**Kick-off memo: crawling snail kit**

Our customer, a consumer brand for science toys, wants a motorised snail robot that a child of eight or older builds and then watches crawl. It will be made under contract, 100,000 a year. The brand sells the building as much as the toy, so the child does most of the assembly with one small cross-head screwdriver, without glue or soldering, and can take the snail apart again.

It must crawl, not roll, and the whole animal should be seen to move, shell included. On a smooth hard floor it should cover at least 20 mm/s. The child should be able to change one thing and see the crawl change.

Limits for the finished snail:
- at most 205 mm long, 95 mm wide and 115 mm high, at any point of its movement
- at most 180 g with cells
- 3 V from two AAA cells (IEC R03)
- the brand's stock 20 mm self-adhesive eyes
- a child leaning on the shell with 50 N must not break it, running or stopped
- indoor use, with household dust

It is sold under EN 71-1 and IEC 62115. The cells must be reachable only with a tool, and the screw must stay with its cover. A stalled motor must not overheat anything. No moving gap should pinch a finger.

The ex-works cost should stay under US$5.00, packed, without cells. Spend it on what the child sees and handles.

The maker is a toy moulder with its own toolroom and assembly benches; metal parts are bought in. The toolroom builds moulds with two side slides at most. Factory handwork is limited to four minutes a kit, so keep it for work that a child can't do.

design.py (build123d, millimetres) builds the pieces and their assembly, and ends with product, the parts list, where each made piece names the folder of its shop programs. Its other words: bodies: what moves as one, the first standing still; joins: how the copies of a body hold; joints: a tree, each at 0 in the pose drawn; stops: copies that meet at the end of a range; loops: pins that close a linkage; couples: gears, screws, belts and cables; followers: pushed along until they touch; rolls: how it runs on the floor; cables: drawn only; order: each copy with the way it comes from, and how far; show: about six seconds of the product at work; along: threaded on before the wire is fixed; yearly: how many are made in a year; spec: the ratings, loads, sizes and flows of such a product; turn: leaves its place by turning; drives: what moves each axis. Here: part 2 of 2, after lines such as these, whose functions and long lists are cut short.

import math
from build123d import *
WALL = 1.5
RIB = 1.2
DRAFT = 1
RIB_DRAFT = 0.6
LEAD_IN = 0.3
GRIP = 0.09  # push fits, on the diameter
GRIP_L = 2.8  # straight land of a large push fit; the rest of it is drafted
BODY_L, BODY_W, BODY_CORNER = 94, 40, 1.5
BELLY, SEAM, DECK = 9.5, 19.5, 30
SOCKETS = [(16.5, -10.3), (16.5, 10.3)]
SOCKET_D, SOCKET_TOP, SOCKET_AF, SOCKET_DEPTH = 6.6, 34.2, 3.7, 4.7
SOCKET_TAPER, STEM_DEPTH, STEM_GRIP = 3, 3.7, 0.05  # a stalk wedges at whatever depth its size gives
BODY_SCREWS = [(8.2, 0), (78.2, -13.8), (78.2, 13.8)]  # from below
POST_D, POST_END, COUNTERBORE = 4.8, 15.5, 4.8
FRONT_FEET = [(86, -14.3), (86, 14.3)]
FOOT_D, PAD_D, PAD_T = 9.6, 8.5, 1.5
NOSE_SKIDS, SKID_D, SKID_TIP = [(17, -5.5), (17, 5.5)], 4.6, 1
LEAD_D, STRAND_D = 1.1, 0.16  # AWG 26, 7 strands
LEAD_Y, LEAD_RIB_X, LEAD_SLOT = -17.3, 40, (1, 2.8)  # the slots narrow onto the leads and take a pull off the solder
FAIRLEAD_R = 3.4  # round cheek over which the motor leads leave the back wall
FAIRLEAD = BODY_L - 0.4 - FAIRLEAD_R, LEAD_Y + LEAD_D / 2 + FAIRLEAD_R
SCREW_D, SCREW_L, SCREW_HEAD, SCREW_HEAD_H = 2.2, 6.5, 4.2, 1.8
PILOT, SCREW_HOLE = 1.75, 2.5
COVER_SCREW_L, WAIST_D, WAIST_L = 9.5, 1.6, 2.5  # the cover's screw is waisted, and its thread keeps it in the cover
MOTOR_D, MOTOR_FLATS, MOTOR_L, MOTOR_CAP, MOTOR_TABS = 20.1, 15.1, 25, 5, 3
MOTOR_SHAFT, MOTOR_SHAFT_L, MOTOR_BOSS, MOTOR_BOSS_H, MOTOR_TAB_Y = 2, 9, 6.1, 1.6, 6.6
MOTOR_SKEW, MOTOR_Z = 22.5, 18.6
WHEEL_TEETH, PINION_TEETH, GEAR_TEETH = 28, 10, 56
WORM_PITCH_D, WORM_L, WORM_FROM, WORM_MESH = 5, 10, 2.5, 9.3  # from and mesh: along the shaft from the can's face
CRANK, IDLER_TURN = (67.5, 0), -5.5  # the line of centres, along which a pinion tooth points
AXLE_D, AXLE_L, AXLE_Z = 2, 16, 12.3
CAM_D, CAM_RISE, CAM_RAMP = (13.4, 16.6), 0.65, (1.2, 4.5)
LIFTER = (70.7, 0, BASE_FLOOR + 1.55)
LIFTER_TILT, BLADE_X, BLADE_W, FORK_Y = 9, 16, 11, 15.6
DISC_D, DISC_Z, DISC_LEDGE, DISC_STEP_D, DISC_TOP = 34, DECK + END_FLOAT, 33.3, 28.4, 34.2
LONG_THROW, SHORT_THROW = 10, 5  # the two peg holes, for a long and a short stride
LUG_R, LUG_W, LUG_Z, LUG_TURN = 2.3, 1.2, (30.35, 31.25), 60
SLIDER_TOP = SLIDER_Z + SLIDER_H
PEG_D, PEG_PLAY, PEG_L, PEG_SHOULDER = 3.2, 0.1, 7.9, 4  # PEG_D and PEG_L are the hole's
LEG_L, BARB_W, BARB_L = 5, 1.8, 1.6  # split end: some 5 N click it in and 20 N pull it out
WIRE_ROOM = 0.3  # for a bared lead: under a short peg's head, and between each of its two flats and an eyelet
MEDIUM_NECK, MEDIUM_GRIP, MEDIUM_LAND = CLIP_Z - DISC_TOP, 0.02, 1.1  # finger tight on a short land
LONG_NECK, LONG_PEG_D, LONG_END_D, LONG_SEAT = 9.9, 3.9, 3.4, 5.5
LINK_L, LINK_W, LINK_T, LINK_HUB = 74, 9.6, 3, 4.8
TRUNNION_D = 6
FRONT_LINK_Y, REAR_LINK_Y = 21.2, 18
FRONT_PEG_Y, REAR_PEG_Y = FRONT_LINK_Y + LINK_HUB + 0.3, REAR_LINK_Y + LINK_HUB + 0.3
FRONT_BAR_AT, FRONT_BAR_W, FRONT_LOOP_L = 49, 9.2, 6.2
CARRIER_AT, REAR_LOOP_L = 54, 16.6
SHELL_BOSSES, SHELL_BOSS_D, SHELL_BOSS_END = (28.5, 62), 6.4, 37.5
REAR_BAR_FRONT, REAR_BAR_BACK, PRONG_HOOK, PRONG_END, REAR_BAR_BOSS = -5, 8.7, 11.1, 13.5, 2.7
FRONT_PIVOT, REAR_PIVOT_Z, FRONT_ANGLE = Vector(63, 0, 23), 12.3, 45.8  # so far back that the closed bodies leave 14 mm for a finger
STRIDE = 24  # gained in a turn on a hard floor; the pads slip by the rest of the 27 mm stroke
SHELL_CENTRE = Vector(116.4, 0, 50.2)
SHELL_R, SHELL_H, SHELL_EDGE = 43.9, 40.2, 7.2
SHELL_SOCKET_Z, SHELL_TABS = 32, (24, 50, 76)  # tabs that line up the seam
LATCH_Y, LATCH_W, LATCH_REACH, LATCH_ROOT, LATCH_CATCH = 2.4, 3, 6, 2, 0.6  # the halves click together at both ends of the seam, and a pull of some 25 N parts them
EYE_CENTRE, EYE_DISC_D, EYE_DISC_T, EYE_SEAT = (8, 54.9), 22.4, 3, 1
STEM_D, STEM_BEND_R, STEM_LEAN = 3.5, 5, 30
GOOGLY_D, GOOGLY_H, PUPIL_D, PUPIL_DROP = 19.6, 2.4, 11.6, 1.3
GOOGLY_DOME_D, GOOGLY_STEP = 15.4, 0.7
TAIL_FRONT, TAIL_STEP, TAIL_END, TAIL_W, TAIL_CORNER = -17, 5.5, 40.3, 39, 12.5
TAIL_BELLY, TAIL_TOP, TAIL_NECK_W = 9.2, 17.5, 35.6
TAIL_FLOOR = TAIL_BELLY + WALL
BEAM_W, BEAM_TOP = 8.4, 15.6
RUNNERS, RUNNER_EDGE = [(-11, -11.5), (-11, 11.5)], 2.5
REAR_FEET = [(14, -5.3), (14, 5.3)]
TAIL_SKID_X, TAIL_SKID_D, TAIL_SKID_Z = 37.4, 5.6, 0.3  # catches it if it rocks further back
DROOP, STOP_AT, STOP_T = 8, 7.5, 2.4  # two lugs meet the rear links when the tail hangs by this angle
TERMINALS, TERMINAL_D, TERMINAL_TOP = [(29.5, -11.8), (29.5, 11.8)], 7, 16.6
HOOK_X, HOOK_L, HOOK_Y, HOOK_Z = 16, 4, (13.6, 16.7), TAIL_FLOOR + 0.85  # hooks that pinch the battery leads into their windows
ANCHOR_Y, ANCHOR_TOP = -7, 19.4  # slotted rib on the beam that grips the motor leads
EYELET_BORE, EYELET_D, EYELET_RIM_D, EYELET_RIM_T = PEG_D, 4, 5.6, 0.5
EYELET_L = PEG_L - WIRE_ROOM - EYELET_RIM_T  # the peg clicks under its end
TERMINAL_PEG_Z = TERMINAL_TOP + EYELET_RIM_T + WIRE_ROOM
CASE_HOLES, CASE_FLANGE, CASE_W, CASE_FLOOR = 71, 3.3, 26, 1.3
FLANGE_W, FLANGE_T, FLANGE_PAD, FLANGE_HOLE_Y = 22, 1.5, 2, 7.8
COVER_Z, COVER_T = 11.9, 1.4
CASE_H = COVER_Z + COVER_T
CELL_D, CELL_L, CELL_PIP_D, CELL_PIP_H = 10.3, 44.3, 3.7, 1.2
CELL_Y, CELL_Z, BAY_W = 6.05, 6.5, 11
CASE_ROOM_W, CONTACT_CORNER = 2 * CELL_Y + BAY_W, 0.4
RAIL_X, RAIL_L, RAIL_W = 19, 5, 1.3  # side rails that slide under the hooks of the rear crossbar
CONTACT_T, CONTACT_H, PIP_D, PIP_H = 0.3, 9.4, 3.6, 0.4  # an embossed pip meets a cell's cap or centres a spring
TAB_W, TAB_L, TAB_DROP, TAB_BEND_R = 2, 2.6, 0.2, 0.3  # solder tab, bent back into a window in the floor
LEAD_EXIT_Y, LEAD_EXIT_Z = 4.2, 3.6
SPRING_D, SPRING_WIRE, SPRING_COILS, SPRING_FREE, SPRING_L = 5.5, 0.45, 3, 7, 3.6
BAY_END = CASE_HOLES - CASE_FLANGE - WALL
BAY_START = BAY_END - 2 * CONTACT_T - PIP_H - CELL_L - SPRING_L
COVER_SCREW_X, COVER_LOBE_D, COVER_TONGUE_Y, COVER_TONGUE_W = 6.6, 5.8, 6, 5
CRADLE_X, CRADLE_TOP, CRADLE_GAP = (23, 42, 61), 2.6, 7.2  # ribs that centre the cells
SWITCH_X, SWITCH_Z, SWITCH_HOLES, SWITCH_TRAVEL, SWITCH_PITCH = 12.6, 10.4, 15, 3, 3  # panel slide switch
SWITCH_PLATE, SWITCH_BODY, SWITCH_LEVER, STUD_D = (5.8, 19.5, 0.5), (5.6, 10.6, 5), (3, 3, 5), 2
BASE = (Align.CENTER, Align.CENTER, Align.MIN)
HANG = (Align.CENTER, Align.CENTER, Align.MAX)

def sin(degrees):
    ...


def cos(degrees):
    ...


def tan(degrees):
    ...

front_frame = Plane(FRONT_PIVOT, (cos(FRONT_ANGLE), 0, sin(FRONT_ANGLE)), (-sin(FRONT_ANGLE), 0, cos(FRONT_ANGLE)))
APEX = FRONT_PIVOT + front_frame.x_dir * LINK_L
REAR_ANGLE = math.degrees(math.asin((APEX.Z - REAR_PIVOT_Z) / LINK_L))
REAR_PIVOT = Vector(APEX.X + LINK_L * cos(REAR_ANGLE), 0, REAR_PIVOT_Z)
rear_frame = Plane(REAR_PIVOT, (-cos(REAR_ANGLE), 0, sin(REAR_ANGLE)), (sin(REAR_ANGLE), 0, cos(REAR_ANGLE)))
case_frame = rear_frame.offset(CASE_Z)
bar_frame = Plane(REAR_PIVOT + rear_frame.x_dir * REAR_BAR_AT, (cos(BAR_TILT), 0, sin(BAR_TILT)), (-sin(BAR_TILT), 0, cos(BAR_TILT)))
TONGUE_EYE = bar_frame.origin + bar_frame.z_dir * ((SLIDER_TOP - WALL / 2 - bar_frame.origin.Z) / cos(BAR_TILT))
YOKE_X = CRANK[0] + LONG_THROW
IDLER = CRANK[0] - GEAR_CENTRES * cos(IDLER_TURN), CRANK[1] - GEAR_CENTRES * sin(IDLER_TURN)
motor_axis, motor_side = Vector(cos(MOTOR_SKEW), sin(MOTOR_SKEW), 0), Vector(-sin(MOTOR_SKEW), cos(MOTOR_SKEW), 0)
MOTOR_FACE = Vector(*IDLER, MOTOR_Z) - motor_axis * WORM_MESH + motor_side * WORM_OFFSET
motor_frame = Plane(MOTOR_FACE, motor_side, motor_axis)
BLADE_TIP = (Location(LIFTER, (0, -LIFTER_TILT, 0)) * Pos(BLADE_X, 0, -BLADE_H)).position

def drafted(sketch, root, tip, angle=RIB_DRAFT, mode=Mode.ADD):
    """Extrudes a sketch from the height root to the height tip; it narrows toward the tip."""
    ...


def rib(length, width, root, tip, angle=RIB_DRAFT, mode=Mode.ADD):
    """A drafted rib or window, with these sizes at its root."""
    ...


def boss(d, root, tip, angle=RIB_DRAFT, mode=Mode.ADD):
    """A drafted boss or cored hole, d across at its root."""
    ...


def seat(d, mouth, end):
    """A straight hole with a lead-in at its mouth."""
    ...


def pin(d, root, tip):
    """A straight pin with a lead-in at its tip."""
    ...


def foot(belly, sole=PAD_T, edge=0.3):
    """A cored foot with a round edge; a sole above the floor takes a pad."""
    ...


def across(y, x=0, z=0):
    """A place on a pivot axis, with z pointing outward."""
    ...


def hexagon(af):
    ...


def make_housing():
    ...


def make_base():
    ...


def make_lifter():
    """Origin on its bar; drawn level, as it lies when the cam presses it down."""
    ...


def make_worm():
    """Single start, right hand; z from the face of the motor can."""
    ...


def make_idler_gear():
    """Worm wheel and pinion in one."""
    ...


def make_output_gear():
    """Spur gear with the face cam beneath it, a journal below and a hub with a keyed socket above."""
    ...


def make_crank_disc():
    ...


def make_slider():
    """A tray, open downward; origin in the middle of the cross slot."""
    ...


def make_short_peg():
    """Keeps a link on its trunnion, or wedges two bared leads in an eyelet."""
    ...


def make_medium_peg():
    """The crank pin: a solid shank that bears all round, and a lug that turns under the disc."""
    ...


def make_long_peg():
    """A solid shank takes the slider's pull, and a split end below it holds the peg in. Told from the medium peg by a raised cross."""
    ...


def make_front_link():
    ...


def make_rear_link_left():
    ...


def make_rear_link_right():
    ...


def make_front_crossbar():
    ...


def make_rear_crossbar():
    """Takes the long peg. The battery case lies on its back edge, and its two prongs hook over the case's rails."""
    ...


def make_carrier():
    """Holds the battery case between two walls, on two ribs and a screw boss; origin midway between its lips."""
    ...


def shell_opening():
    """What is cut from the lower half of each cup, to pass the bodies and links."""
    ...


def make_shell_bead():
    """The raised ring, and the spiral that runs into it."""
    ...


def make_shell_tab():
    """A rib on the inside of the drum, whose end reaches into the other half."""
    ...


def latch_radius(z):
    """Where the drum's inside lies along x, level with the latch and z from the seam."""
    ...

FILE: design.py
def make_shell_latch():
    """A springy arm on a rib at one end of the seam; at the other end, under a rib, the nose that the other half's arm clicks over."""
    wall = latch_radius(LATCH_REACH) - 0.05
    arm, back, clear = wall - LATCH_CATCH, -LATCH_REACH - 0.05, LATCH_REACH + LATCH_ROOT + 0.6
    with BuildPart() as latch:
        with BuildSketch(Plane.XZ):
            Polygon((arm - RIB, back - 2), (arm - 0.2, back - 2), (wall, back - LATCH_CATCH), (wall, back - LATCH_CATCH / 2), (arm, back), (arm, LATCH_ROOT), (wall + 0.7, LATCH_ROOT),
                    (wall + 0.3, SHELL_H - 7), (wall - 1.8, SHELL_H - 2.4), (arm - RIB - 0.8, SHELL_H - 2.4), align=None)
            Polygon((-wall - 0.7, LATCH_REACH - 2), (-arm - 0.05, LATCH_REACH - 0.5), (-arm - 0.05, LATCH_REACH - 0.05), (-wall - 0.7, LATCH_REACH + 0.6), align=None)
            Polygon((-wall - 0.7, clear), (-arm, clear), (0.7 - arm, SHELL_H - 4), (-wall, SHELL_H - 6), align=None)
        extrude(amount=LATCH_W, both=True)
        rib(3 * SHELL_R, LATCH_W, SHELL_H, back - 2, mode=Mode.INTERSECT)
    return latch.part


def make_shell_half():
    """Both halves are alike, so each has the sockets of both sides."""
    spots = [FRONT_PIVOT + front_frame.x_dir * along - SHELL_CENTRE for along in SHELL_BOSSES]
    with BuildPart() as cup:
        boss(2 * SHELL_R, 0, SHELL_H, DRAFT)
        fillet(cup.edges().group_by(Axis.Z)[-1], SHELL_EDGE)
        chamfer(cup.edges().group_by(Axis.Z)[0], 0.2)
        with BuildPart(mode=Mode.SUBTRACT) as room:
            boss(2 * (SHELL_R - WALL), 0, SHELL_H - WALL, DRAFT)
            fillet(room.edges().group_by(Axis.Z)[-1], SHELL_EDGE - WALL)
        add(shell_opening(), mode=Mode.SUBTRACT)
        add(make_shell_bead())
        with Locations(*[(side * spot.X, spot.Z) for spot in spots for side in (-1, 1)]):
            boss(SHELL_BOSS_D + 2 * RIB + 0.4, SHELL_H - WALL + 0.3, SHELL_SOCKET_Z)
            boss(SHELL_BOSS_D + 0.6, SHELL_SOCKET_Z, SHELL_BOSS_END - GRIP_L + 0.1, 5, Mode.SUBTRACT)
            with Locations((0, 0, SHELL_SOCKET_Z)):
                Cylinder(SHELL_BOSS_D / 2, SHELL_BOSS_END - SHELL_SOCKET_Z, align=BASE, mode=Mode.SUBTRACT)
            boss(SHELL_BOSS_D, SHELL_BOSS_END, SHELL_H - WALL - 0.1, 5, Mode.SUBTRACT)
        with Locations(*[Rot(0, 0, angle) for angle in SHELL_TABS]):
            add(make_shell_tab())
        with Locations((0, LATCH_Y)):
            add(make_shell_latch())
    return cup.part


def eye_stalk(side):
    """Origin at the mouth of its socket; the recess for the eye faces side."""
    centre = Vector(EYE_CENTRE[0] - SOCKETS[0][0], 0, EYE_CENTRE[1] - SOCKET_TOP)
    knee = Vector(0, 0, centre.Z + centre.X / tan(STEM_LEAN))
    with BuildPart() as stalk:
        with BuildLine() as path:
            FilletPolyline((0, 0, -0.2), knee, centre + (knee - centre).normalized() * (EYE_DISC_D / 2 - 0.7), radius=STEM_BEND_R)
        with BuildSketch(Plane.XY.offset(-0.2)):
            Circle(STEM_D / 2)
        sweep(path=path.wire())
        drafted(hexagon(SOCKET_AF + STEM_GRIP - 0.4 * tan(SOCKET_TAPER)), -0.2, -STEM_DEPTH, SOCKET_TAPER)
        chamfer(stalk.edges().group_by(Axis.Z)[0], LEAD_IN)
        with BuildPart() as disc:
            with Locations(Plane(centre, (1, 0, 0), (0, side, 0))):
                Cylinder(EYE_DISC_D / 2, EYE_DISC_T, rotation=(0, 0, 20))
            fillet(disc.edges().filter_by(GeomType.CIRCLE), 0.4)
        with Locations(across(side * (EYE_DISC_T / 2 - EYE_SEAT), centre.X, centre.Z)):
            Cylinder(GOOGLY_D / 2 + 0.2, 2 * EYE_SEAT, align=BASE, mode=Mode.SUBTRACT)
    return stalk.part


def make_eye_stalk_left():
    return eye_stalk(-1)


def make_eye_stalk_right():
    return eye_stalk(1)


def make_foot_pad():
    with BuildPart() as pad:
        Cylinder(PAD_D / 2, PAD_T, align=BASE)
    return pad.part


# ---- Rear body
def hook_windows():
    """Openings in the floor through which the cavity forms the undersides of the lead hooks."""
    with BuildPart() as windows:
        with Locations(*[(HOOK_X, side * (HOOK_Y[0] + HOOK_Y[1] + 0.6) / 2) for side in (-1, 1)]):
            rib(HOOK_L + 1, HOOK_Y[1] + 0.6 - HOOK_Y[0], TAIL_BELLY, HOOK_Z)
    return windows.part


def make_droop_stop():
    """A lug under a rear link's front edge; its top lies along that edge when the tail hangs."""
    slope = REAR_ANGLE - DROOP
    meets = Vector(0, REAR_PIVOT_Z) + Vector(-cos(slope), sin(slope)) * STOP_AT - Vector(sin(slope), cos(slope)) * LINK_W / 2
    rise = Vector(-1, tan(slope)) * STOP_T / 2
    with BuildPart() as stop:
        with BuildSketch(Plane.XZ):
            Polygon((meets.X - STOP_T, TAIL_BELLY), (meets.X + STOP_T / 2 + 0.1, TAIL_BELLY), meets - rise, meets + rise, meets + rise - Vector(RIB - 0.1, 0), align=None)
        extrude(amount=LINK_T, both=True)
        rib(4 * BEAM_W, LINK_T + WALL, TAIL_BELLY, TAIL_TOP, mode=Mode.INTERSECT)
    return stop.part


def make_rear_body():
    with BuildPart() as tail:
        with BuildSketch(mode=Mode.PRIVATE) as plan:
            with Locations((TAIL_STEP, 0)):
                Rectangle(TAIL_END - TAIL_STEP, TAIL_W, align=(Align.MIN, Align.CENTER))
            fillet(plan.vertices().group_by(Axis.X)[-1], TAIL_CORNER)
        drafted(plan.sketch, TAIL_BELLY, TAIL_TOP, DRAFT)
        fillet(tail.edges().group_by(Axis.Z)[-1], 0.4)
        with BuildSketch(mode=Mode.PRIVATE) as room:
            Rectangle(TAIL_END - WALL, TAIL_W - 2 * WALL, align=(Align.MIN, Align.CENTER))
            fillet(room.vertices().group_by(Axis.X)[-1], TAIL_CORNER - WALL)
        drafted(room.sketch, TAIL_TOP, TAIL_FLOOR, DRAFT, Mode.SUBTRACT)
        with BuildSketch(Plane.XY.offset(TAIL_BELLY)):
            with Locations((TAIL_FRONT, 0)):
                Rectangle(TAIL_STEP + 1 - TAIL_FRONT, TAIL_NECK_W, align=(Align.MIN, Align.CENTER))
            fillet(vertices().group_by(Axis.X)[0], 2)
        extrude(amount=WALL)
        # cored cross beam with the link trunnions; the pegs' barbs catch inside it, over windows in the floor
        catch_y = REAR_PEG_Y - PEG_L
        rib(BEAM_W, TAIL_NECK_W, TAIL_FLOOR, BEAM_TOP)
        rib(BEAM_W - 2 * WALL, 2 * catch_y, BEAM_TOP, TAIL_BELLY, mode=Mode.SUBTRACT)
        with Locations((0, 0, TAIL_BELLY)):
            Box(BEAM_W - WALL, 2 * (catch_y - BARB_L - 0.8), WALL, align=BASE)
        with Locations(*[across(side * REAR_PEG_Y, 0, REAR_PIVOT_Z) for side in (-1, 1)]):
            pin(TRUNNION_D, TAIL_NECK_W / 2 - 1 - REAR_PEG_Y, 0)
            seat(PEG_D, 0, -PEG_L - 0.5)
        with Locations((0, ANCHOR_Y)):
            rib(BEAM_W - WALL, WALL, TAIL_FLOOR, ANCHOR_TOP)
            rib(LEAD_SLOT[0], 2 * WALL, ANCHOR_TOP, ANCHOR_TOP - LEAD_SLOT[1], DRAFT, Mode.SUBTRACT)
        with Locations(*[(0, side * (TAIL_NECK_W / 2 + WALL / 2)) for side in (-1, 1)]):
            add(make_droop_stop())
        with Locations(*RUNNERS):
            foot(TAIL_BELLY, 0, RUNNER_EDGE)
        with Locations(*REAR_FEET):
            foot(TAIL_BELLY)
        # hollow skid under the tail
        with Locations((TAIL_SKID_X, 0)):
            boss(TAIL_SKID_D, TAIL_BELLY, TAIL_SKID_Z + 2.2, 5)
            with Locations((0, 0, TAIL_SKID_Z + 2.25)):
                Sphere(2.25)
            boss(3.4, TAIL_TOP, TAIL_SKID_Z + 2.2, 2, Mode.SUBTRACT)
        # terminal posts with six-sided holes for the eyelets
        with Locations(*TERMINALS):
            boss(TERMINAL_D, TAIL_FLOOR, TERMINAL_TOP)
        with BuildSketch(Plane.XY.offset(TAIL_BELLY)) as holes:
            with Locations(*TERMINALS):
                RegularPolygon((EYELET_D - GRIP) / 2, 6, major_radius=False)
        extrude(amount=GRIP_L, mode=Mode.SUBTRACT)
        drafted(holes.sketch_local, TAIL_BELLY + GRIP_L, TERMINAL_TOP, -2, Mode.SUBTRACT)
        with Locations(*[(HOOK_X, side * (HOOK_Y[0] - RIB + HOOK_Y[1]) / 2) for side in (-1, 1)]):
            rib(HOOK_L, HOOK_Y[1] - HOOK_Y[0] + RIB, TAIL_FLOOR, HOOK_Z + RIB)
        add(hook_windows(), mode=Mode.SUBTRACT)
    return tail.part


def make_eyelet():
    """Origin under its rim."""
    with BuildPart() as eyelet:
        Cylinder(EYELET_D / 2, EYELET_L, align=HANG)
        chamfer(eyelet.edges().group_by(Axis.Z)[0], 0.15)
        Cylinder(EYELET_RIM_D / 2, EYELET_RIM_T, align=BASE)
        seat(EYELET_BORE, EYELET_RIM_T, -EYELET_L)
    return eyelet.part


# ---- Battery case
def tongue_slots():
    """Through the closed end of the case, from outside."""
    with BuildPart() as slots:
        with Locations(*[(BAY_END + WALL / 2, side * COVER_TONGUE_Y, COVER_Z - 0.05) for side in (-1, 1)]):
            Box(WALL + 0.6, COVER_TONGUE_W + 0.4, COVER_T, align=BASE)
    return slots.part


def lead_holes():
    """Through the switch end of the case, from outside."""
    with BuildPart() as holes:
        with Locations(*[(CASE_FLANGE + WALL / 2, side * LEAD_EXIT_Y, LEAD_EXIT_Z) for side in (-1, 1)]):
            Cylinder(LEAD_D / 2 + 0.25, WALL + 0.4, rotation=(0, 90, 0))
    return holes.part


def make_battery_case(staked=True):
    length = CASE_HOLES - 2 * CASE_FLANGE
    with BuildPart() as case:
        with Locations((CASE_HOLES / 2, 0)):
            rib(length, CASE_W, 0, CASE_H)
        with Locations((BAY_END + WALL / 2, 0)):
            rib(WALL - 0.3, CASE_W - 1, CASE_H, CASE_H + RIB)
        with BuildSketch():
            with Locations((CASE_HOLES / 2, 0)):
                RectangleRounded(CASE_HOLES + 2 * CASE_FLANGE, FLANGE_W, 2.5)
        extrude(amount=FLANGE_T)
        with BuildSketch():
            with Locations((RAIL_X, 0)):
                RectangleRounded(RAIL_L, CASE_W + 2 * RAIL_W, 0.6)
        extrude(amount=FLANGE_T)
        with Locations((0, 0), (CASE_HOLES, 0)):
            boss(SCREW_HEAD + 1, FLANGE_T, FLANGE_PAD)
        with Locations(*[(x, y) for x in (0, CASE_HOLES) for y in (-FLANGE_HOLE_Y, 0, FLANGE_HOLE_Y)]):
            Cylinder(SCREW_HOLE / 2, FLANGE_PAD, align=BASE, mode=Mode.SUBTRACT)
        with Locations(((CASE_FLANGE + WALL + BAY_END) / 2, 0)):
            rib(BAY_END - CASE_FLANGE - WALL + 0.2, CASE_ROOM_W + 0.2, CASE_H + RIB, CASE_FLOOR, mode=Mode.SUBTRACT)
        # partition; it and the screw boss carry the cover
        with Locations((BAY_START - RIB / 2, 0)):
            rib(RIB, CASE_ROOM_W + 1, CASE_FLOOR, COVER_Z)
        # windows in the floor: the contacts' tabs and the switch's pins are soldered from below, with all parts in place
        with Locations(*[(BAY_START - 1.1, side * CELL_Y) for side in (-1, 1)]):
            rib(TAB_L + 1, TAB_W + 1.2, 0, COVER_Z, -RIB_DRAFT, Mode.SUBTRACT)
        with Locations((SWITCH_X + 0.1, SWITCH_PITCH / 2 + 0.2)):
            rib(SWITCH_BODY[0], 2 * SWITCH_PITCH + 1, 0, CASE_FLOOR, -RIB_DRAFT, Mode.SUBTRACT)
        with Locations(((BAY_START - 0.6 + BAY_END - 1) / 2, 0)):
            rib(BAY_END - 1 - BAY_START + 0.6, 2 * CELL_Y - BAY_W + 0.1, CASE_FLOOR, CELL_Z + 2.5)
        with Locations(*[(x, 0) for x in CRADLE_X]):
            rib(1, CASE_ROOM_W + 1, CASE_FLOOR, CRADLE_TOP)
        with Locations(*[(x, side * CELL_Y) for x in CRADLE_X for side in (-1, 1)]):
            rib(2, CRADLE_GAP, CRADLE_TOP, CASE_FLOOR, mode=Mode.SUBTRACT)
        # beads that keep the contact plates upright
        with Locations(*[(x, side * CASE_ROOM_W / 2) for x in (BAY_START + CONTACT_T + 0.55, BAY_END - CONTACT_T - 0.55) for side in (-1, 1)]):
            rib(1, 1.3, CASE_FLOOR, COVER_Z)
        with Locations((COVER_SCREW_X, 0)):
            boss(POST_D - 0.2, CASE_FLOOR, COVER_Z)
            boss(PILOT + 0.1, COVER_Z, CASE_FLOOR + 0.5, mode=Mode.SUBTRACT)
        with Locations(*[(COVER_SCREW_X, side * (CASE_ROOM_W + POST_D - 0.4) / 4) for side in (-1, 1)]):  # ribs whose slots grip the leads
            rib(RIB, (CASE_ROOM_W - POST_D) / 2 + 1.2, CASE_FLOOR, LEAD_EXIT_Z + 1.5)
        with Locations(*[(COVER_SCREW_X, side * LEAD_EXIT_Y) for side in (-1, 1)]):
            rib(2 * RIB, LEAD_SLOT[0], LEAD_EXIT_Z + 1.5, LEAD_EXIT_Z - LEAD_D / 2 - 0.1, 2 * DRAFT, Mode.SUBTRACT)
        with Locations((CASE_FLANGE + WALL / 2, 0)):  # notch for the cover's lobe
            rib(2 * WALL, COVER_LOBE_D + 0.2, CASE_H, COVER_Z, mode=Mode.SUBTRACT)
        # switch posts, their studs staked over the switch's plate
        with Locations(*[(SWITCH_X, side * SWITCH_HOLES / 2) for side in (-1, 1)]):
            boss(3.4, CASE_FLOOR, SWITCH_Z)
            head_d, head_h, head_z = 3, 0.6, SWITCH_Z + SWITCH_PLATE[2]
            with Locations((0, 0, SWITCH_Z)):
                Cylinder(STUD_D / 2, SWITCH_PLATE[2] + (0 if staked else head_h * (head_d / STUD_D) ** 2), align=BASE)
            if staked:
                with Locations((0, 0, head_z)):
                    Cylinder(head_d / 2, head_h, align=BASE)
        # slots for the cover's tongues, and holes for the leads
        add([tongue_slots(), lead_holes()], mode=Mode.SUBTRACT)
    return case.part


def make_battery_cover():
    start = CASE_FLANGE + WALL + 0.1
    with BuildPart() as cover:
        with BuildSketch(Plane.XY.offset(COVER_Z)):
            with Locations(((start + BAY_END - 0.1) / 2, 0)):
                Rectangle(BAY_END - 0.1 - start, CASE_ROOM_W - 0.2)
            with Locations((SWITCH_X, 0)):
                Rectangle(SWITCH_LEVER[0] + 1.2, SWITCH_LEVER[1] + SWITCH_TRAVEL + 2.5, mode=Mode.SUBTRACT)
            with Locations((COVER_SCREW_X, 0)):
                Circle(COVER_LOBE_D / 2)
                Circle(WAIST_D / 2 + 0.125, mode=Mode.SUBTRACT)
        extrude(amount=COVER_T)
        with Locations(*[(BAY_END + 0.5, side * COVER_TONGUE_Y, COVER_Z) for side in (-1, 1)]):
            Box(1.8, COVER_TONGUE_W, COVER_T - 0.3, align=BASE)
        with Locations(((BAY_START + BAY_END) / 2, 0)):  # rib between the cells
            rib(BAY_END - BAY_START - 3, RIB, COVER_Z, COVER_Z - 2)
    return cover.part


def contact_outline(width, tab=0):
    """A contact plate, standing on y = 0, with a barb on each side that bites the case; tab: how far its solder tab reaches down in the flat."""
    half = [(width / 2 - 0.4, 0), (width / 2 + GRIP / 2, 1), (width / 2 + GRIP / 2, 2), (width / 2 - 0.1, 2.4), (width / 2 - 0.1, CONTACT_H)]
    half = [(TAB_W / 2, -tab), (TAB_W / 2, 0)] * bool(tab) + half
    return half + [(-x, y) for x, y in reversed(half)]


def contact(width, pips):
    with BuildPart() as plate:
        with BuildSketch():
            Polygon(*contact_outline(width), align=None)
            fillet(vertices(), CONTACT_CORNER)
        extrude(amount=CONTACT_T)
        with Locations(*[(x, CELL_Z - CASE_FLOOR) for x in pips]):
            with Locations((0, 0, CONTACT_T)):
                Cone(PIP_D / 2 + PIP_H, PIP_D / 2, PIP_H, align=BASE)
            Cone(PIP_D / 2 + PIP_H, PIP_D / 2, PIP_H, align=BASE, mode=Mode.SUBTRACT)
    return plate.part


def make_bridge_contact():
    """Joins the two cells in series."""
    return contact(CASE_ROOM_W, (-CELL_Y, CELL_Y))


def make_end_contact():
    with BuildPart() as plate:
        add(contact(BAY_W, (0,)))
        with BuildSketch(Plane.YZ):
            with BuildLine():
                low = -TAB_DROP - TAB_BEND_R - CONTACT_T / 2
                FilletPolyline((0, CONTACT_T / 2), (low, CONTACT_T / 2), (low, -TAB_L), radius=TAB_BEND_R + CONTACT_T / 2)
            trace(line_width=CONTACT_T)
        extrude(amount=TAB_W / 2, both=True)
    return plate.part


def make_cell_spring():
    with BuildPart() as spring:
        Cylinder(SPRING_D / 2, SPRING_L, align=BASE)
        Cylinder(SPRING_D / 2 - SPRING_WIRE, SPRING_L, align=BASE, mode=Mode.SUBTRACT)
    return spring.part


# ---- Bought parts
def make_motor():
    with BuildPart() as motor:
        for inset, top, length in ((0, 0, MOTOR_L - MOTOR_CAP), (1, MOTOR_CAP - MOTOR_L, MOTOR_CAP)):  # can, then end cap
            with BuildSketch(Plane.XY.offset(top)):
                Circle((MOTOR_D - inset) / 2)
                Rectangle(MOTOR_D + 1, MOTOR_FLATS - inset, mode=Mode.INTERSECT)
            extrude(amount=-length)
        fillet(motor.faces().sort_by(Axis.Z)[-1].edges(), 0.9)
        Cylinder(MOTOR_BOSS / 2, MOTOR_BOSS_H, align=BASE)
        Cylinder(MOTOR_SHAFT / 2 + 0.02, 2 * MOTOR_BOSS_H + 2, mode=Mode.SUBTRACT)
        with Locations((0, 0, -MOTOR_L)):
            Cylinder(MOTOR_BOSS / 2, MOTOR_TABS / 2, align=HANG)
        with Locations((-MOTOR_TAB_Y, 0, -MOTOR_L), (MOTOR_TAB_Y, 0, -MOTOR_L)):
            Box(0.4, 2, MOTOR_TABS, align=HANG)
    return motor.part


def make_motor_shaft():
    with BuildPart() as shaft:
        pin(MOTOR_SHAFT, -MOTOR_BOSS_H - 0.9, MOTOR_SHAFT_L)
        with BuildSketch(Plane.XY.offset(MOTOR_SHAFT_L)):  # straight knurl
            with PolarLocations(MOTOR_SHAFT / 2, 12):
                Rectangle(0.2, 0.2, rotation=45)
        extrude(amount=WORM_FROM - MOTOR_SHAFT_L, mode=Mode.SUBTRACT)
    return shaft.part


def make_axle():
    with BuildPart() as axle:
        Cylinder(AXLE_D / 2, AXLE_L, align=BASE)
        chamfer(axle.edges().filter_by(GeomType.CIRCLE), 0.2)
    return axle.part


def pan_screw(length, waist=0):
    shank = [(SCREW_D / 2, -waist - 0.3), (WAIST_D / 2, -waist), (WAIST_D / 2, 0)] if waist else [(SCREW_D / 2, 0)]
    with BuildPart() as part:
        with BuildSketch(Plane.XZ):
            Polygon((0, -length), (0.2, -length), (SCREW_D / 2, 1.8 - length), *shank, (SCREW_HEAD / 2, 0), (SCREW_HEAD / 2, 1.1), (1.4, SCREW_HEAD_H), (0, SCREW_HEAD_H), align=None)
        revolve(axis=Axis.Z)
        with Locations((0, 0, SCREW_HEAD_H)):
            Box(2.2, 0.5, 1, align=HANG, mode=Mode.SUBTRACT)
            Box(0.5, 2.2, 1, align=HANG, mode=Mode.SUBTRACT)
    return part.part


def make_screw():
    return pan_screw(SCREW_L)


def make_cover_screw():
    return pan_screw(COVER_SCREW_L, WAIST_L)


def make_cell():
    with BuildPart() as cell:
        Cylinder(CELL_D / 2, CELL_L - CELL_PIP_H, align=BASE)
        chamfer(cell.edges().filter_by(GeomType.CIRCLE), 0.4)
        Cylinder(CELL_PIP_D / 2, CELL_L, align=BASE)
    return cell.part


def make_switch():
    """Origin under its plate; the lever slides along y."""
    with BuildPart() as switch:
        Box(*SWITCH_PLATE, align=BASE)
        Box(*SWITCH_BODY, align=HANG)
        with Locations((0, -SWITCH_HOLES / 2), (0, SWITCH_HOLES / 2)):
            Cylinder(STUD_D / 2 + 0.05, 2, mode=Mode.SUBTRACT)
        Box(SWITCH_LEVER[0] + 0.2, SWITCH_LEVER[1] + SWITCH_TRAVEL + 0.1, 5, mode=Mode.SUBTRACT)
        with Locations(*[(0, y, -SWITCH_BODY[2]) for y in (-SWITCH_PITCH, 0, SWITCH_PITCH)]):
            Box(1.4, 0.4, 2.6, align=HANG)
    return switch.part


def make_switch_lever():
    with BuildPart() as lever:
        with Locations((0, 0, -2.45)):
            Box(SWITCH_LEVER[0], SWITCH_LEVER[1], SWITCH_LEVER[2] + SWITCH_PLATE[2] + 2.45, align=BASE)
    return lever.part


def make_eye_white():
    with BuildPart() as white:
        dome = GOOGLY_DOME_D / 2
        with BuildSketch(Plane.XZ):
            Polygon((0, 0), (GOOGLY_D / 2, 0), (GOOGLY_D / 2, EYE_SEAT), (dome + 0.2, GOOGLY_H - GOOGLY_STEP), (dome, GOOGLY_H), (0, GOOGLY_H), align=None)
            fillet(vertices().group_by(Axis.Y)[-1].sort_by(Axis.X)[-1], 0.4)
        revolve(axis=Axis.Z)
        with Locations((0, -PUPIL_DROP, GOOGLY_H)):
            Cylinder(PUPIL_D / 2, 0.4, align=HANG, mode=Mode.SUBTRACT)
    return white.part


def make_eye_pupil():
    with BuildPart() as pupil:
        with Locations((0, -PUPIL_DROP, GOOGLY_H - 0.4)):
            Cylinder(PUPIL_D / 2, 0.45, align=BASE)
    return pupil.part


def outward(centre, y, x_dir):
    """A place on one side of the snail, with z pointing outward."""
    return Plane((centre.X, y, centre.Z), x_dir, (0, y, 0)).location

def upright(x, y, z, way=1):
    """A place in the battery case, with z along the cells and y up from the floor."""
    return case_frame.location * Plane((x, y, z), (0, way, 0), (way, 0, 0)).location


SIDES = (-1, 1)
tail_place = Pos(REAR_PIVOT.X, 0, 0)
case_place = case_frame.location

if __name__ == "__main__":
    short_peg, screw, pad, front_link, shell_half = make_short_peg(), make_screw(), make_foot_pad(), make_front_link(), make_shell_half()
    eyelet, cell, end_contact, cell_spring = make_eyelet(), make_cell(), make_end_contact(), make_cell_spring()
    eye_white, eye_pupil = make_eye_white(), make_eye_pupil()
    eye_places = [outward(Vector(EYE_CENTRE[0], 0, EYE_CENTRE[1]), y + side * (EYE_DISC_T / 2 - EYE_SEAT), (-side, 0, 0)) for side, (_, y) in zip(SIDES, SOCKETS)]
    assembly = Compound(children=[
        make_housing(),  # Housing-1
        make_base(),  # Base-1
        *[Location((x, y, POST_END - WALL), (180, 0, 0)) * screw for x, y in BODY_SCREWS],  # Screw
        motor_frame.location * make_motor(),  # Motor-1
        motor_frame.location * make_motor_shaft(),  # Motor shaft-1
        motor_frame.location * make_worm(),  # Worm-1
        Pos(*IDLER, AXLE_Z) * make_axle(),  # Axle-1
        Location((*IDLER, 0), IDLER_TURN) * make_idler_gear(),  # Idler gear-1
        Pos(*CRANK) * make_output_gear(),  # Output gear-1
        Pos(*CRANK) * make_crank_disc(),  # Crank disc-1
        Location((YOKE_X, 0, DISC_TOP + MEDIUM_NECK), 90 - LUG_TURN) * make_medium_peg(),  # Medium peg-1
        Location(LIFTER, (0, -LIFTER_TILT, 0)) * make_lifter(),  # Lifter-1
        Pos(YOKE_X, 0) * make_slider(),  # Slider-1
        Pos(*SOCKETS[0], SOCKET_TOP) * make_eye_stalk_left(),  # Eye stalk left-1
        Pos(*SOCKETS[1], SOCKET_TOP) * make_eye_stalk_right(),  # Eye stalk right-1
        *[place * eye_white for place in eye_places],  # Eye white
        *[place * eye_pupil for place in eye_places],  # Eye pupil
        *[outward(FRONT_PIVOT, side * FRONT_LINK_Y, front_frame.x_dir) * front_link for side in SIDES],  # Front link
        front_frame.location * Pos(FRONT_BAR_AT, 0) * make_front_crossbar(),  # Front crossbar-1
        *[Plane(SHELL_CENTRE, (-side, 0, 0), (0, side, 0)).location * shell_half for side in SIDES],  # Shell half
        outward(REAR_PIVOT, -REAR_LINK_Y, rear_frame.x_dir) * make_rear_link_left(),  # Rear link left-1
        outward(REAR_PIVOT, REAR_LINK_Y, rear_frame.x_dir) * make_rear_link_right(),  # Rear link right-1
        bar_frame.location * make_rear_crossbar(),  # Rear crossbar-1
        bar_frame.offset(REAR_BAR_BOSS + LONG_NECK).location * make_long_peg(),  # Long peg-1
        rear_frame.location * Pos(CARRIER_AT, 0) * make_carrier(),  # Carrier-1
        case_place * make_battery_case(),  # Battery case-1
        case_place * make_battery_cover(),  # Battery cover-1
        case_place * Pos(CASE_HOLES, 0, FLANGE_PAD) * screw,  # Screw-4
        case_place * Pos(COVER_SCREW_X, 0, CASE_H) * make_cover_screw(),  # Cover screw-1
        upright(BAY_END, 0, CASE_FLOOR, -1) * make_bridge_contact(),  # Bridge contact-1
        *[upright(BAY_START, side * CELL_Y, CASE_FLOOR) * end_contact for side in SIDES],  # End contact
        upright(BAY_START + CONTACT_T, -CELL_Y, CELL_Z) * cell_spring,  # Cell spring-1
        upright(BAY_END - CONTACT_T, CELL_Y, CELL_Z, -1) * cell_spring,  # Cell spring-2
        upright(BAY_START + CONTACT_T + SPRING_L, -CELL_Y, CELL_Z) * cell,  # Cell-1
        upright(BAY_END - CONTACT_T - SPRING_L, CELL_Y, CELL_Z, -1) * cell,  # Cell-2
        case_place * Pos(SWITCH_X, 0, SWITCH_Z) * make_switch(),  # Switch-1
        case_place * Pos(SWITCH_X, -SWITCH_TRAVEL / 2, SWITCH_Z) * make_switch_lever(),  # Switch lever-1
        tail_place * make_rear_body(),  # Rear body-1
        *[tail_place * Pos(x, y, TERMINAL_TOP) * eyelet for x, y in TERMINALS],  # Eyelet
        *[outward(pivot, side * y, (1, 0, 0)) * short_peg for pivot, y in ((FRONT_PIVOT, FRONT_PEG_Y), (APEX, FRONT_PEG_Y), (REAR_PIVOT, REAR_PEG_Y)) for side in SIDES],  # Short peg
        *[tail_place * Pos(x, y, TERMINAL_PEG_Z) * short_peg for x, y in TERMINALS],  # Short peg
        *[Pos(x, y) * pad for x, y in FRONT_FEET],  # Foot pad
        *[tail_place * Pos(x, y) * pad for x, y in REAR_FEET],  # Foot pad
    ])

YELLOW, GREEN, WHITE = "#ffcc1a plastic", "#92dc3c plastic", "white plastic"
MOULDED_YELLOW = ["Housing", "Base", "Lifter", "Crank disc", "Slider", "Short peg", "Medium peg", "Long peg", "Front link", "Rear link left", "Rear link right",
                  "Front crossbar", "Rear crossbar", "Carrier", "Eye stalk left", "Eye stalk right", "Rear body", "Battery case", "Battery cover"]
MOTOR, SWITCH, GOOGLY = "small brushed DC motor 130, 3 V, 12000 rpm, knurled shaft", "sub-miniature panel slide switch SPDT, silver contacts, 28 V DC 3 A", "self-adhesive googly eye 20 mm"


def made(name, material, finish, **more):
    return {"folder": name.lower().replace(" ", "_"), "material": material, "finish": finish, **more}


def copies(name, *numbers):
    return [f"{name}-{n}" for n in numbers]


def step(names, way, travel):
    return {"put": names, "from": way, "travel": travel}


def in_case(x, y, z):
    return case_frame.from_local_coords((x, y, z))


def at_motor(along, side, z):
    return MOTOR_FACE + motor_axis * along + motor_side * side + Vector(0, 0, z - MOTOR_Z)


def on_tail(x, y, z, heading):
    return ["rear body", [REAR_PIVOT.X + x, y, z], heading]


def lead(colour, *points):
    return {"d": LEAD_D, "finish": f"{colour} plastic", "through": points}


def at_eyelet(side, way, r, z, heading):
    """A point r from an eyelet's axis, before the flat of its peg that faces way (along y)."""
    return on_tail(TERMINALS[0][0], side * TERMINALS[1][1] + way * r, z, heading)


def bared_end(side, way):
    """The strands run over the eyelet's rim and down its bore, wedged flat by the peg."""
    r, top = (EYELET_BORE - STRAND_D) / 2, TERMINAL_PEG_Z - WIRE_ROOM / 2
    return {"d": STRAND_D, "finish": "tin", "through": [at_eyelet(side, way, STRIPPED_R, WIRE_Z, [0, -way, 0.3]), at_eyelet(side, way, r + 0.9, top, [0, -way, 0]),
                                                         at_eyelet(side, way, r, top - 0.9, DOWN), at_eyelet(side, way, r, top - 3, DOWN)]}


def to_terminal(side, layer):
    """A motor lead: along the gearbox wall and round the fairlead; then, level and clear of the tail's lip, a U between the bodies that deepens as they close;
    through the anchor on the beam, and across the tray to the inner side of its eyelet."""
    z, anchor_z = SEAM + 0.7 + layer * 1.2, ANCHOR_TOP - LEAD_SLOT[1] + 0.6 + layer * 1.2
    (x, y), r = FAIRLEAD, FAIRLEAD_R + LEAD_D / 2
    # the leads dip under the barbs of the front link's peg
    in_gearbox = [(LEAD_RIB_X, LEAD_Y, z), (FRONT_PIVOT.X, LEAD_Y, z - 0.6), (LIFTER[0] - 3, LEAD_Y, z), (LIFTER[0] + 4, LEAD_Y, z), (x, LEAD_Y, z)]
    return [*[["front body", [*place], BACK] for place in in_gearbox],
            ["front body", [x + r * sin(60), y - r * cos(60), z], [cos(60), sin(60), 0]], ["front body", [BODY_L + 15.2, -1, z - 0.6], [0.3, 1, -0.05]],
            on_tail(-0.6, -1, anchor_z + 0.3, [0.25, -1, -0.05]), on_tail(0, ANCHOR_Y + WALL / 2, anchor_z, LEFT), on_tail(0, ANCHOR_Y - WALL / 2, anchor_z, LEFT),
            on_tail(5.6, -14, BEAM_TOP + 0.6 + layer * 1.2, [1, 0, -0.3]), on_tail(15, -9.4, TAIL_FLOOR + 1.2 + layer * 1.2, [1, 0.8, 0]),
            *([on_tail(24, -2.2, 13.4, [1, 0.3, 0.3])] if side < 0 else [on_tail(24.5, -0.6, 14.2, [1, 1, 0.2])]), at_eyelet(side, -side, STRIPPED_R, WIRE_Z, [0, side, 0.3])]


def from_case(side, *start):
    """A battery lead: through its grip, out at the lower end of the case, in a slack loop to its hook, and on to the outer side of its eyelet."""
    y, hook_y, down = -side * LEAD_EXIT_Y, side * sum(HOOK_Y) / 2, -rear_frame.x_dir
    return [*[["rear links", in_case(*place), down] for place in (*start, (COVER_SCREW_X + RIB / 2, y, LEAD_EXIT_Z), (CASE_FLANGE, y, LEAD_EXIT_Z))],
            ["rear links", in_case(-2, 2 * y, LEAD_EXIT_Z + 7), Vector(0, side, 0) + rear_frame.z_dir * 0.7 - down * 0.6],
            on_tail(11, hook_y + side * 1.4, 22, [-1.3, side * 0.2, -1]),
            on_tail(HOOK_X - HOOK_L / 2, hook_y, HOOK_Z - LEAD_D / 2, [1, 0, -0.2]), on_tail(HOOK_X + HOOK_L / 2, hook_y, HOOK_Z - LEAD_D / 2, [1, 0, 0.2]),
            at_eyelet(side, side, STRIPPED_R, WIRE_Z, [1, -side * 0.1, 0.5])]


def crawl(turns):
    """For half a turn of the crank the front pads hold and the tail is drawn up. For the other half the cam lifts the front, which slides on while the rear pads hold."""
    ratio = WHEEL_TEETH * GEAR_TEETH / PINION_TEETH
    foot_angle, top_angle = (math.degrees(math.asin(4 * y / sum(CAM_D))) for y in CAM_RAMP)
    lifted = 180 + top_angle, 360 - top_angle
    marks = 0, 45, 90, 135, 180, 180 + foot_angle, *lifted, 360 - foot_angle, 360
    return [{"move": {"rotor": -(360 * turn + end) * ratio, "lifter": LIFTER_TILT * (end in lifted), "roll": STRIDE * (turn + (1 - cos(min(end, 180))) / 2)},
             "seconds": (end - start) / 360, "steady": True} for turn in range(turns) for start, end in zip(marks, marks[1:])]


UP, DOWN, LEFT, ACROSS, BACK = [0, 0, 1], [0, 0, -1], [0, -1, 0], [0, 1, 0], [1, 0, 0]
STRIPPED_R, WIRE_Z = (TERMINAL_D + LEAD_D) / 2, TERMINAL_TOP + 0.2  # where a lead's insulation ends
CONTACT_TAB = BAY_START - TAB_L + 0.5, CASE_FLOOR - TAB_DROP - TAB_BEND_R + LEAD_D / 2  # x and z of a lead on it
LINK_FROM, LINK_TO = in_case(CONTACT_TAB[0], CELL_Y - 0.5, CONTACT_TAB[1]), in_case(SWITCH_X + 0.7, 0.2, LEAD_EXIT_Z - 0.5)
TAB_END = -MOTOR_L - MOTOR_TABS + 0.6
RED_IN_GEARBOX = [["front body", at_motor(TAB_END, MOTOR_TAB_Y - 0.2, MOTOR_Z), -motor_side], ["front body", at_motor(TAB_END, -6, MOTOR_Z - 2.4), -motor_side],
                  ["front body", [24, -16, MOTOR_Z - 1], [1, -0.2, 0.2]]]
BLACK_IN_GEARBOX = [["front body", at_motor(TAB_END, -MOTOR_TAB_Y - 0.2, MOTOR_Z), -motor_side], ["front body", [24, -16, MOTOR_Z + 1.4], [1, -0.2, 0.2]]]
product = {
    "name": "Snail robot",
    "yearly": 100000,
    "pieces": {
        **{name: made(name, "ABS", YELLOW) for name in MOULDED_YELLOW},
        "Battery case": made("Battery case", "ABS", YELLOW, set=True),
        "Shell half": made("Shell half", "ABS", GREEN),
        **{name: made(name, "acetal (POM)", WHITE) for name in ("Worm", "Idler gear", "Output gear")},
        "Foot pad": made("Foot pad", "foam", "#241c1c foam"),
        "Eyelet": made("Eyelet", "brass C260", "nickel"),
        "Bridge contact": made("Bridge contact", "steel DC01", "nickel"),
        "End contact": made("End contact", "steel DC01", "nickel"),
        "Cell spring": made("Cell spring", "spring steel", "nickel"),
        "Motor": {"bought": MOTOR, "material": "steel", "finish": "zinc steel", "grams": 16.6},
        "Motor shaft": {"bought": MOTOR, "material": "steel", "finish": "steel", "grams": 0.27},
        "Switch": {"bought": SWITCH, "material": "steel", "finish": "blackened steel", "grams": 0.9},
        "Switch lever": {"bought": SWITCH, "material": "pom", "finish": "black plastic", "grams": 0.1},
        "Eye white": {"bought": GOOGLY, "material": "PET", "finish": WHITE, "grams": 0.3},
        "Eye pupil": {"bought": GOOGLY, "material": "PET", "finish": "black plastic", "grams": 0.05},
        "Axle": {"bought": "ISO2338 2x16"},
        "Screw": {"bought": "TAPPING 2.2x6.5"},
        "Cover screw": {"bought": "captive thread-forming pan head screw 2.2 x 9.5, waisted shank", "material": "steel", "finish": "zinc steel", "grams": 0.35,
                        "threads": [{"male": True, "d": SCREW_D, "pitch": -1, "from": [0, 0, -WAIST_L], "to": [0, 0, -COVER_SCREW_L]}]},
        "Cell": {"bought": "CELL AAA", "grams": 11.5},  # alkaline
    },
    "bodies": {
        "rear body": [],
        "front body": ["Housing-1", "Base-1", *copies("Screw", 1, 2, 3), "Motor-1", "Axle-1", "Eye stalk left-1", "Eye stalk right-1",
                       *copies("Eye white", 1, 2), *copies("Eye pupil", 1, 2), *copies("Short peg", 1, 2), *copies("Foot pad", 1, 2)],
        "rotor": ["Motor shaft-1", "Worm-1"],
        "idler": ["Idler gear-1"],
        "crank": ["Output gear-1", "Crank disc-1", "Medium peg-1"],
        "lifter": ["Lifter-1"],
        "slider": ["Slider-1"],
        "front links": [*copies("Front link", 1, 2), "Front crossbar-1", *copies("Shell half", 1, 2)],
        "rear links": ["Rear link left-1", "Rear link right-1", "Rear crossbar-1", "Long peg-1", "Carrier-1", "Battery case-1", "Battery cover-1", "Bridge contact-1", "Switch-1",
                       "Screw-4", "Cover screw-1", *copies("End contact", 1, 2), *copies("Cell spring", 1, 2), *copies("Cell", 1, 2), *copies("Short peg", 3, 4)],
        "switch lever": ["Switch lever-1"],
    },
    "joins": [
        *[[inner, outer, "press"] for inner, outer in (
            ("Motor shaft-1", "Worm-1"), ("Crank disc-1", "Output gear-1"), ("Medium peg-1", "Crank disc-1"),
            ("Eye stalk left-1", "Housing-1"), ("Eye stalk right-1", "Housing-1"), ("Eyelet-1", "Rear body-1"), ("Eyelet-2", "Rear body-1"),
            ("Front link-1", "Shell half-1"), ("Front link-2", "Shell half-2"), ("Rear crossbar-1", "Rear link left-1"), ("Rear crossbar-1", "Rear link right-1"),
            ("Bridge contact-1", "Battery case-1"), ("End contact-1", "Battery case-1"), ("End contact-2", "Battery case-1"))],
        *[[barbed, other, "snap"] for barbed, other in (
            ("Short peg-1", "Housing-1"), ("Short peg-2", "Housing-1"), ("Short peg-3", "Rear link left-1"), ("Short peg-4", "Rear link right-1"),
            ("Short peg-5", "Rear body-1"), ("Short peg-6", "Rear body-1"), ("Short peg-7", "Eyelet-1"), ("Short peg-8", "Eyelet-2"), ("Long peg-1", "Rear crossbar-1"), ("Shell half-2", "Shell half-1"),
            ("Front crossbar-1", "Front link-1"), ("Front crossbar-1", "Front link-2"), ("Carrier-1", "Rear link left-1"), ("Carrier-1", "Rear link right-1"))],
        ["Cell spring-1", "End contact-1", "solder"], ["Cell spring-2", "Bridge contact-1", "solder"], ["Battery case-1", "Switch-1", "stake"],
        # eyes and pads are self-adhesive
        ["Eye white-1", "Eye stalk left-1", "glue"], ["Eye white-2", "Eye stalk right-1", "glue"],
        ["Foot pad-1", "Base-1", "glue"], ["Foot pad-2", "Base-1", "glue"], ["Foot pad-3", "Rear body-1", "glue"], ["Foot pad-4", "Rear body-1", "glue"],
    ],
    "joints": [
        # on a floor, crank and lifter set the three pivots; picked up, the tail hangs on its stops
        {"name": "rear pivot", "type": "hinge", "on": "rear body", "moves": "rear links", "at": REAR_PIVOT, "axis": LEFT, "range": [-19, DROOP]},
        {"name": "apex", "type": "hinge", "on": "rear links", "moves": "front links", "at": APEX, "axis": LEFT, "range": [-0.5, 25.5]},
        {"name": "front pivot", "type": "hinge", "on": "front links", "moves": "front body", "at": FRONT_PIVOT, "axis": LEFT, "range": [-9.5, 3]},
        {"name": "crank", "type": "hinge", "on": "front body", "moves": "crank", "at": [*CRANK, DECK], "axis": UP},
        {"name": "idler", "type": "hinge", "on": "front body", "moves": "idler", "at": [*IDLER, MOTOR_Z], "axis": UP},
        {"name": "rotor", "type": "hinge", "on": "front body", "moves": "rotor", "at": MOTOR_FACE, "axis": motor_axis},
        {"name": "lifter", "type": "hinge", "on": "front body", "moves": "lifter", "at": LIFTER, "axis": ACROSS, "range": [-2, LIFTER_TILT + 2]},
        {"name": "slider", "type": "slide", "on": "front body", "moves": "slider", "at": [YOKE_X, 0, SLIDER_TOP - WALL], "axis": [1, 0, 0], "range": [-2 * LONG_THROW, 0]},
        {"name": "switch", "type": "slide", "on": "rear links", "moves": "switch lever", "at": in_case(SWITCH_X, 0, SWITCH_Z), "axis": case_frame.y_dir, "range": [0, SWITCH_TRAVEL]},
    ],
    "stops": [{"joint": "rear pivot", "at": DROOP, "between": ["Rear link left-1", "Rear body-1"]}],
    "loops": [
        {"type": "slot", "between": ["slider", "crank"], "at": [YOKE_X, 0, SLIDER_TOP - WALL], "axis": UP, "along": ACROSS},
        {"type": "slot", "between": ["rear links", "slider"], "at": TONGUE_EYE, "axis": ACROSS, "along": bar_frame.z_dir},
        # these two are the floor, not pins: the nose skids and the lifter's blade slide on the plane on which the tail stands
        {"type": "slot", "between": ["rear body", "front body"], "at": [NOSE_SKIDS[0][0], 0, SKID_TIP], "axis": ACROSS, "along": BACK},
        {"type": "slot", "between": ["rear body", "lifter"], "at": BLADE_TIP, "axis": ACROSS, "along": BACK},
    ],
    "couples": [
        {"follows": "idler", "drive": "rotor", "ratio": 1 / WHEEL_TEETH, "between": ["Idler gear-1", "Worm-1"]},
        {"follows": "crank", "drive": "idler", "ratio": -PINION_TEETH / GEAR_TEETH, "between": ["Output gear-1", "Idler gear-1"]},
    ],
    "followers": [{"joint": "lifter", "between": ["Lifter-1", "Output gear-1"], "toward": -1}],  # the snail's weight on the blade keeps it on the cam
    # 0.7 mN m at 9600 rpm and 3.5 mN m stalled; through 157 : 1 at 40 %, oiled, the crank has 44 mN m at 61 rpm, and crawling asks 21
    "drives": [{"joint": "rotor", "by": ["Motor-1", "Motor shaft-1"], "rated": 0.0007, "peak": 0.0035, "speed": 57600}],
    # One rail: 3 V from two AAA cells in series, 0.4 A crawling, and 2.1 A at most at the start or held still. Its one load is the motor; switch (3 A) and leads carry that, but the resettable fuse between plus contact and switch is still missing.
    # Plus runs through the slide switch (the only stop) and the red leads; minus returns by the black ones. Like colours meet in an eyelet.
    "cables": [
        lead("red", *RED_IN_GEARBOX, *to_terminal(-1, 0)),
        lead("black", *BLACK_IN_GEARBOX, *to_terminal(1, 1)),
        lead("red", ["rear links", LINK_FROM, LINK_TO - LINK_FROM], ["rear links", LINK_TO, LINK_TO - LINK_FROM]),
        lead("red", *from_case(-1, (SWITCH_X - 0.7, SWITCH_PITCH, LEAD_EXIT_Z))),
        lead("black", *from_case(1, (CONTACT_TAB[0], 0.6 - CELL_Y, CONTACT_TAB[1] + 0.3), (SWITCH_X - 1.5, -4.7, 2.4))),
        *[bared_end(side, way) for side in SIDES for way in SIDES],
    ],
    "order": [
        {"put": ["Housing-1"]},
        step(["Output gear-1"], DOWN, 22), step(["Crank disc-1"], UP, 18),
        {"group": "motor", "steps": [{"put": ["Motor-1", "Motor shaft-1"]}, step(["Worm-1"], motor_axis, 10)]},
        step(["@motor"], DOWN, 20), step(["Axle-1"], DOWN, 20), step(["Idler gear-1"], DOWN, 16), step(["Lifter-1"], DOWN, 10), step(["Base-1"], DOWN, 26),
        step(copies("Screw", 1, 2, 3), DOWN, 24),
        {"group": "rear", "steps": [
            {"put": ["Rear body-1"]}, step(copies("Eyelet", 1, 2), UP, 8),
            step(["Rear link left-1"], LEFT, 12), step(["Short peg-5"], LEFT, 11), step(["Rear crossbar-1"], ACROSS, 45), step(["Rear link right-1"], ACROSS, 12), step(["Short peg-6"], ACROSS, 11)]},
        step(["Slider-1"], [1, 0, 0], 70), {**step(["Medium peg-1"], UP, 12), "turn": {"at": [YOKE_X, 0, DISC_TOP], "axis": UP, "angle": LUG_TURN}},
        step(["@rear"], [1, 0, 0], 60), step(["Long peg-1"], bar_frame.z_dir, 26),
        step(["Front link-1"], LEFT, 12), step(["Front link-2"], ACROSS, 12), step(copies("Short peg", 1, 3), LEFT, 11), step(copies("Short peg", 2, 4), ACROSS, 11),
        step(["Front crossbar-1"], front_frame.z_dir, 14),
        step(["Carrier-1"], rear_frame.z_dir, 14),
        {"group": "battery", "steps": [
            {"put": ["Battery case-1"]},
            {"group": "bridge", "steps": [{"put": ["Bridge contact-1"]}, step(["Cell spring-2"], -rear_frame.x_dir, 5)]},
            {"group": "minus", "steps": [{"put": ["End contact-1"]}, step(["Cell spring-1"], rear_frame.x_dir, 5)]},
            step(["@bridge"], rear_frame.z_dir, 15), step(["@minus"], rear_frame.z_dir, 15), step(["End contact-2"], rear_frame.z_dir, 15),
            step(["Switch-1", "Switch lever-1"], rear_frame.z_dir, 14),  # staked; then the leads are soldered through the floor
            step(copies("Cell", 1, 2), rear_frame.z_dir, 15),
            {"put": ["Battery cover-1"], "turn": {"at": in_case(BAY_END, 0, COVER_Z), "axis": case_frame.y_dir, "angle": 8}, "from": -rear_frame.x_dir, "travel": 8},
            step(["Cover screw-1"], rear_frame.z_dir, 12)]},
        {"put": ["@battery"], "path": [rear_frame.x_dir * (RAIL_L + 1), rear_frame.z_dir * 30]}, step(["Screw-4"], rear_frame.z_dir, 20), step(copies("Short peg", 7, 8), UP, 11),
        step(["Shell half-1"], LEFT, 45), step(["Shell half-2"], ACROSS, 45),
        {"group": "left eye", "steps": [{"put": ["Eye stalk left-1"]}, step(["Eye white-1", "Eye pupil-1"], LEFT, 5)]},
        {"group": "right eye", "steps": [{"put": ["Eye stalk right-1"]}, step(["Eye white-2", "Eye pupil-2"], ACROSS, 5)]},
        step(["@left eye"], UP, 8), step(["@right eye"], UP, 8),
        step(copies("Foot pad", 1, 2, 3, 4), DOWN, 5),
    ],
    "rolls": {"along": [-1, 0, 0], "wheels": []},  # it travels over the floor on pads and skids, and has no wheels
    "show": [{"move": {"switch": SWITCH_TRAVEL}, "seconds": 0.5}, *crawl(5)],
    "spec": {"grams": 157, "volts": 3,
             # a hand of 50 N on the shell, which puts up to 30 N into the slider against the locked worm
             "loads": [*[{"on": half, "newtons": 25, "way": DOWN} for half in copies("Shell half", 1, 2)], {"joint": "slider", "newtons": 30}]},
}
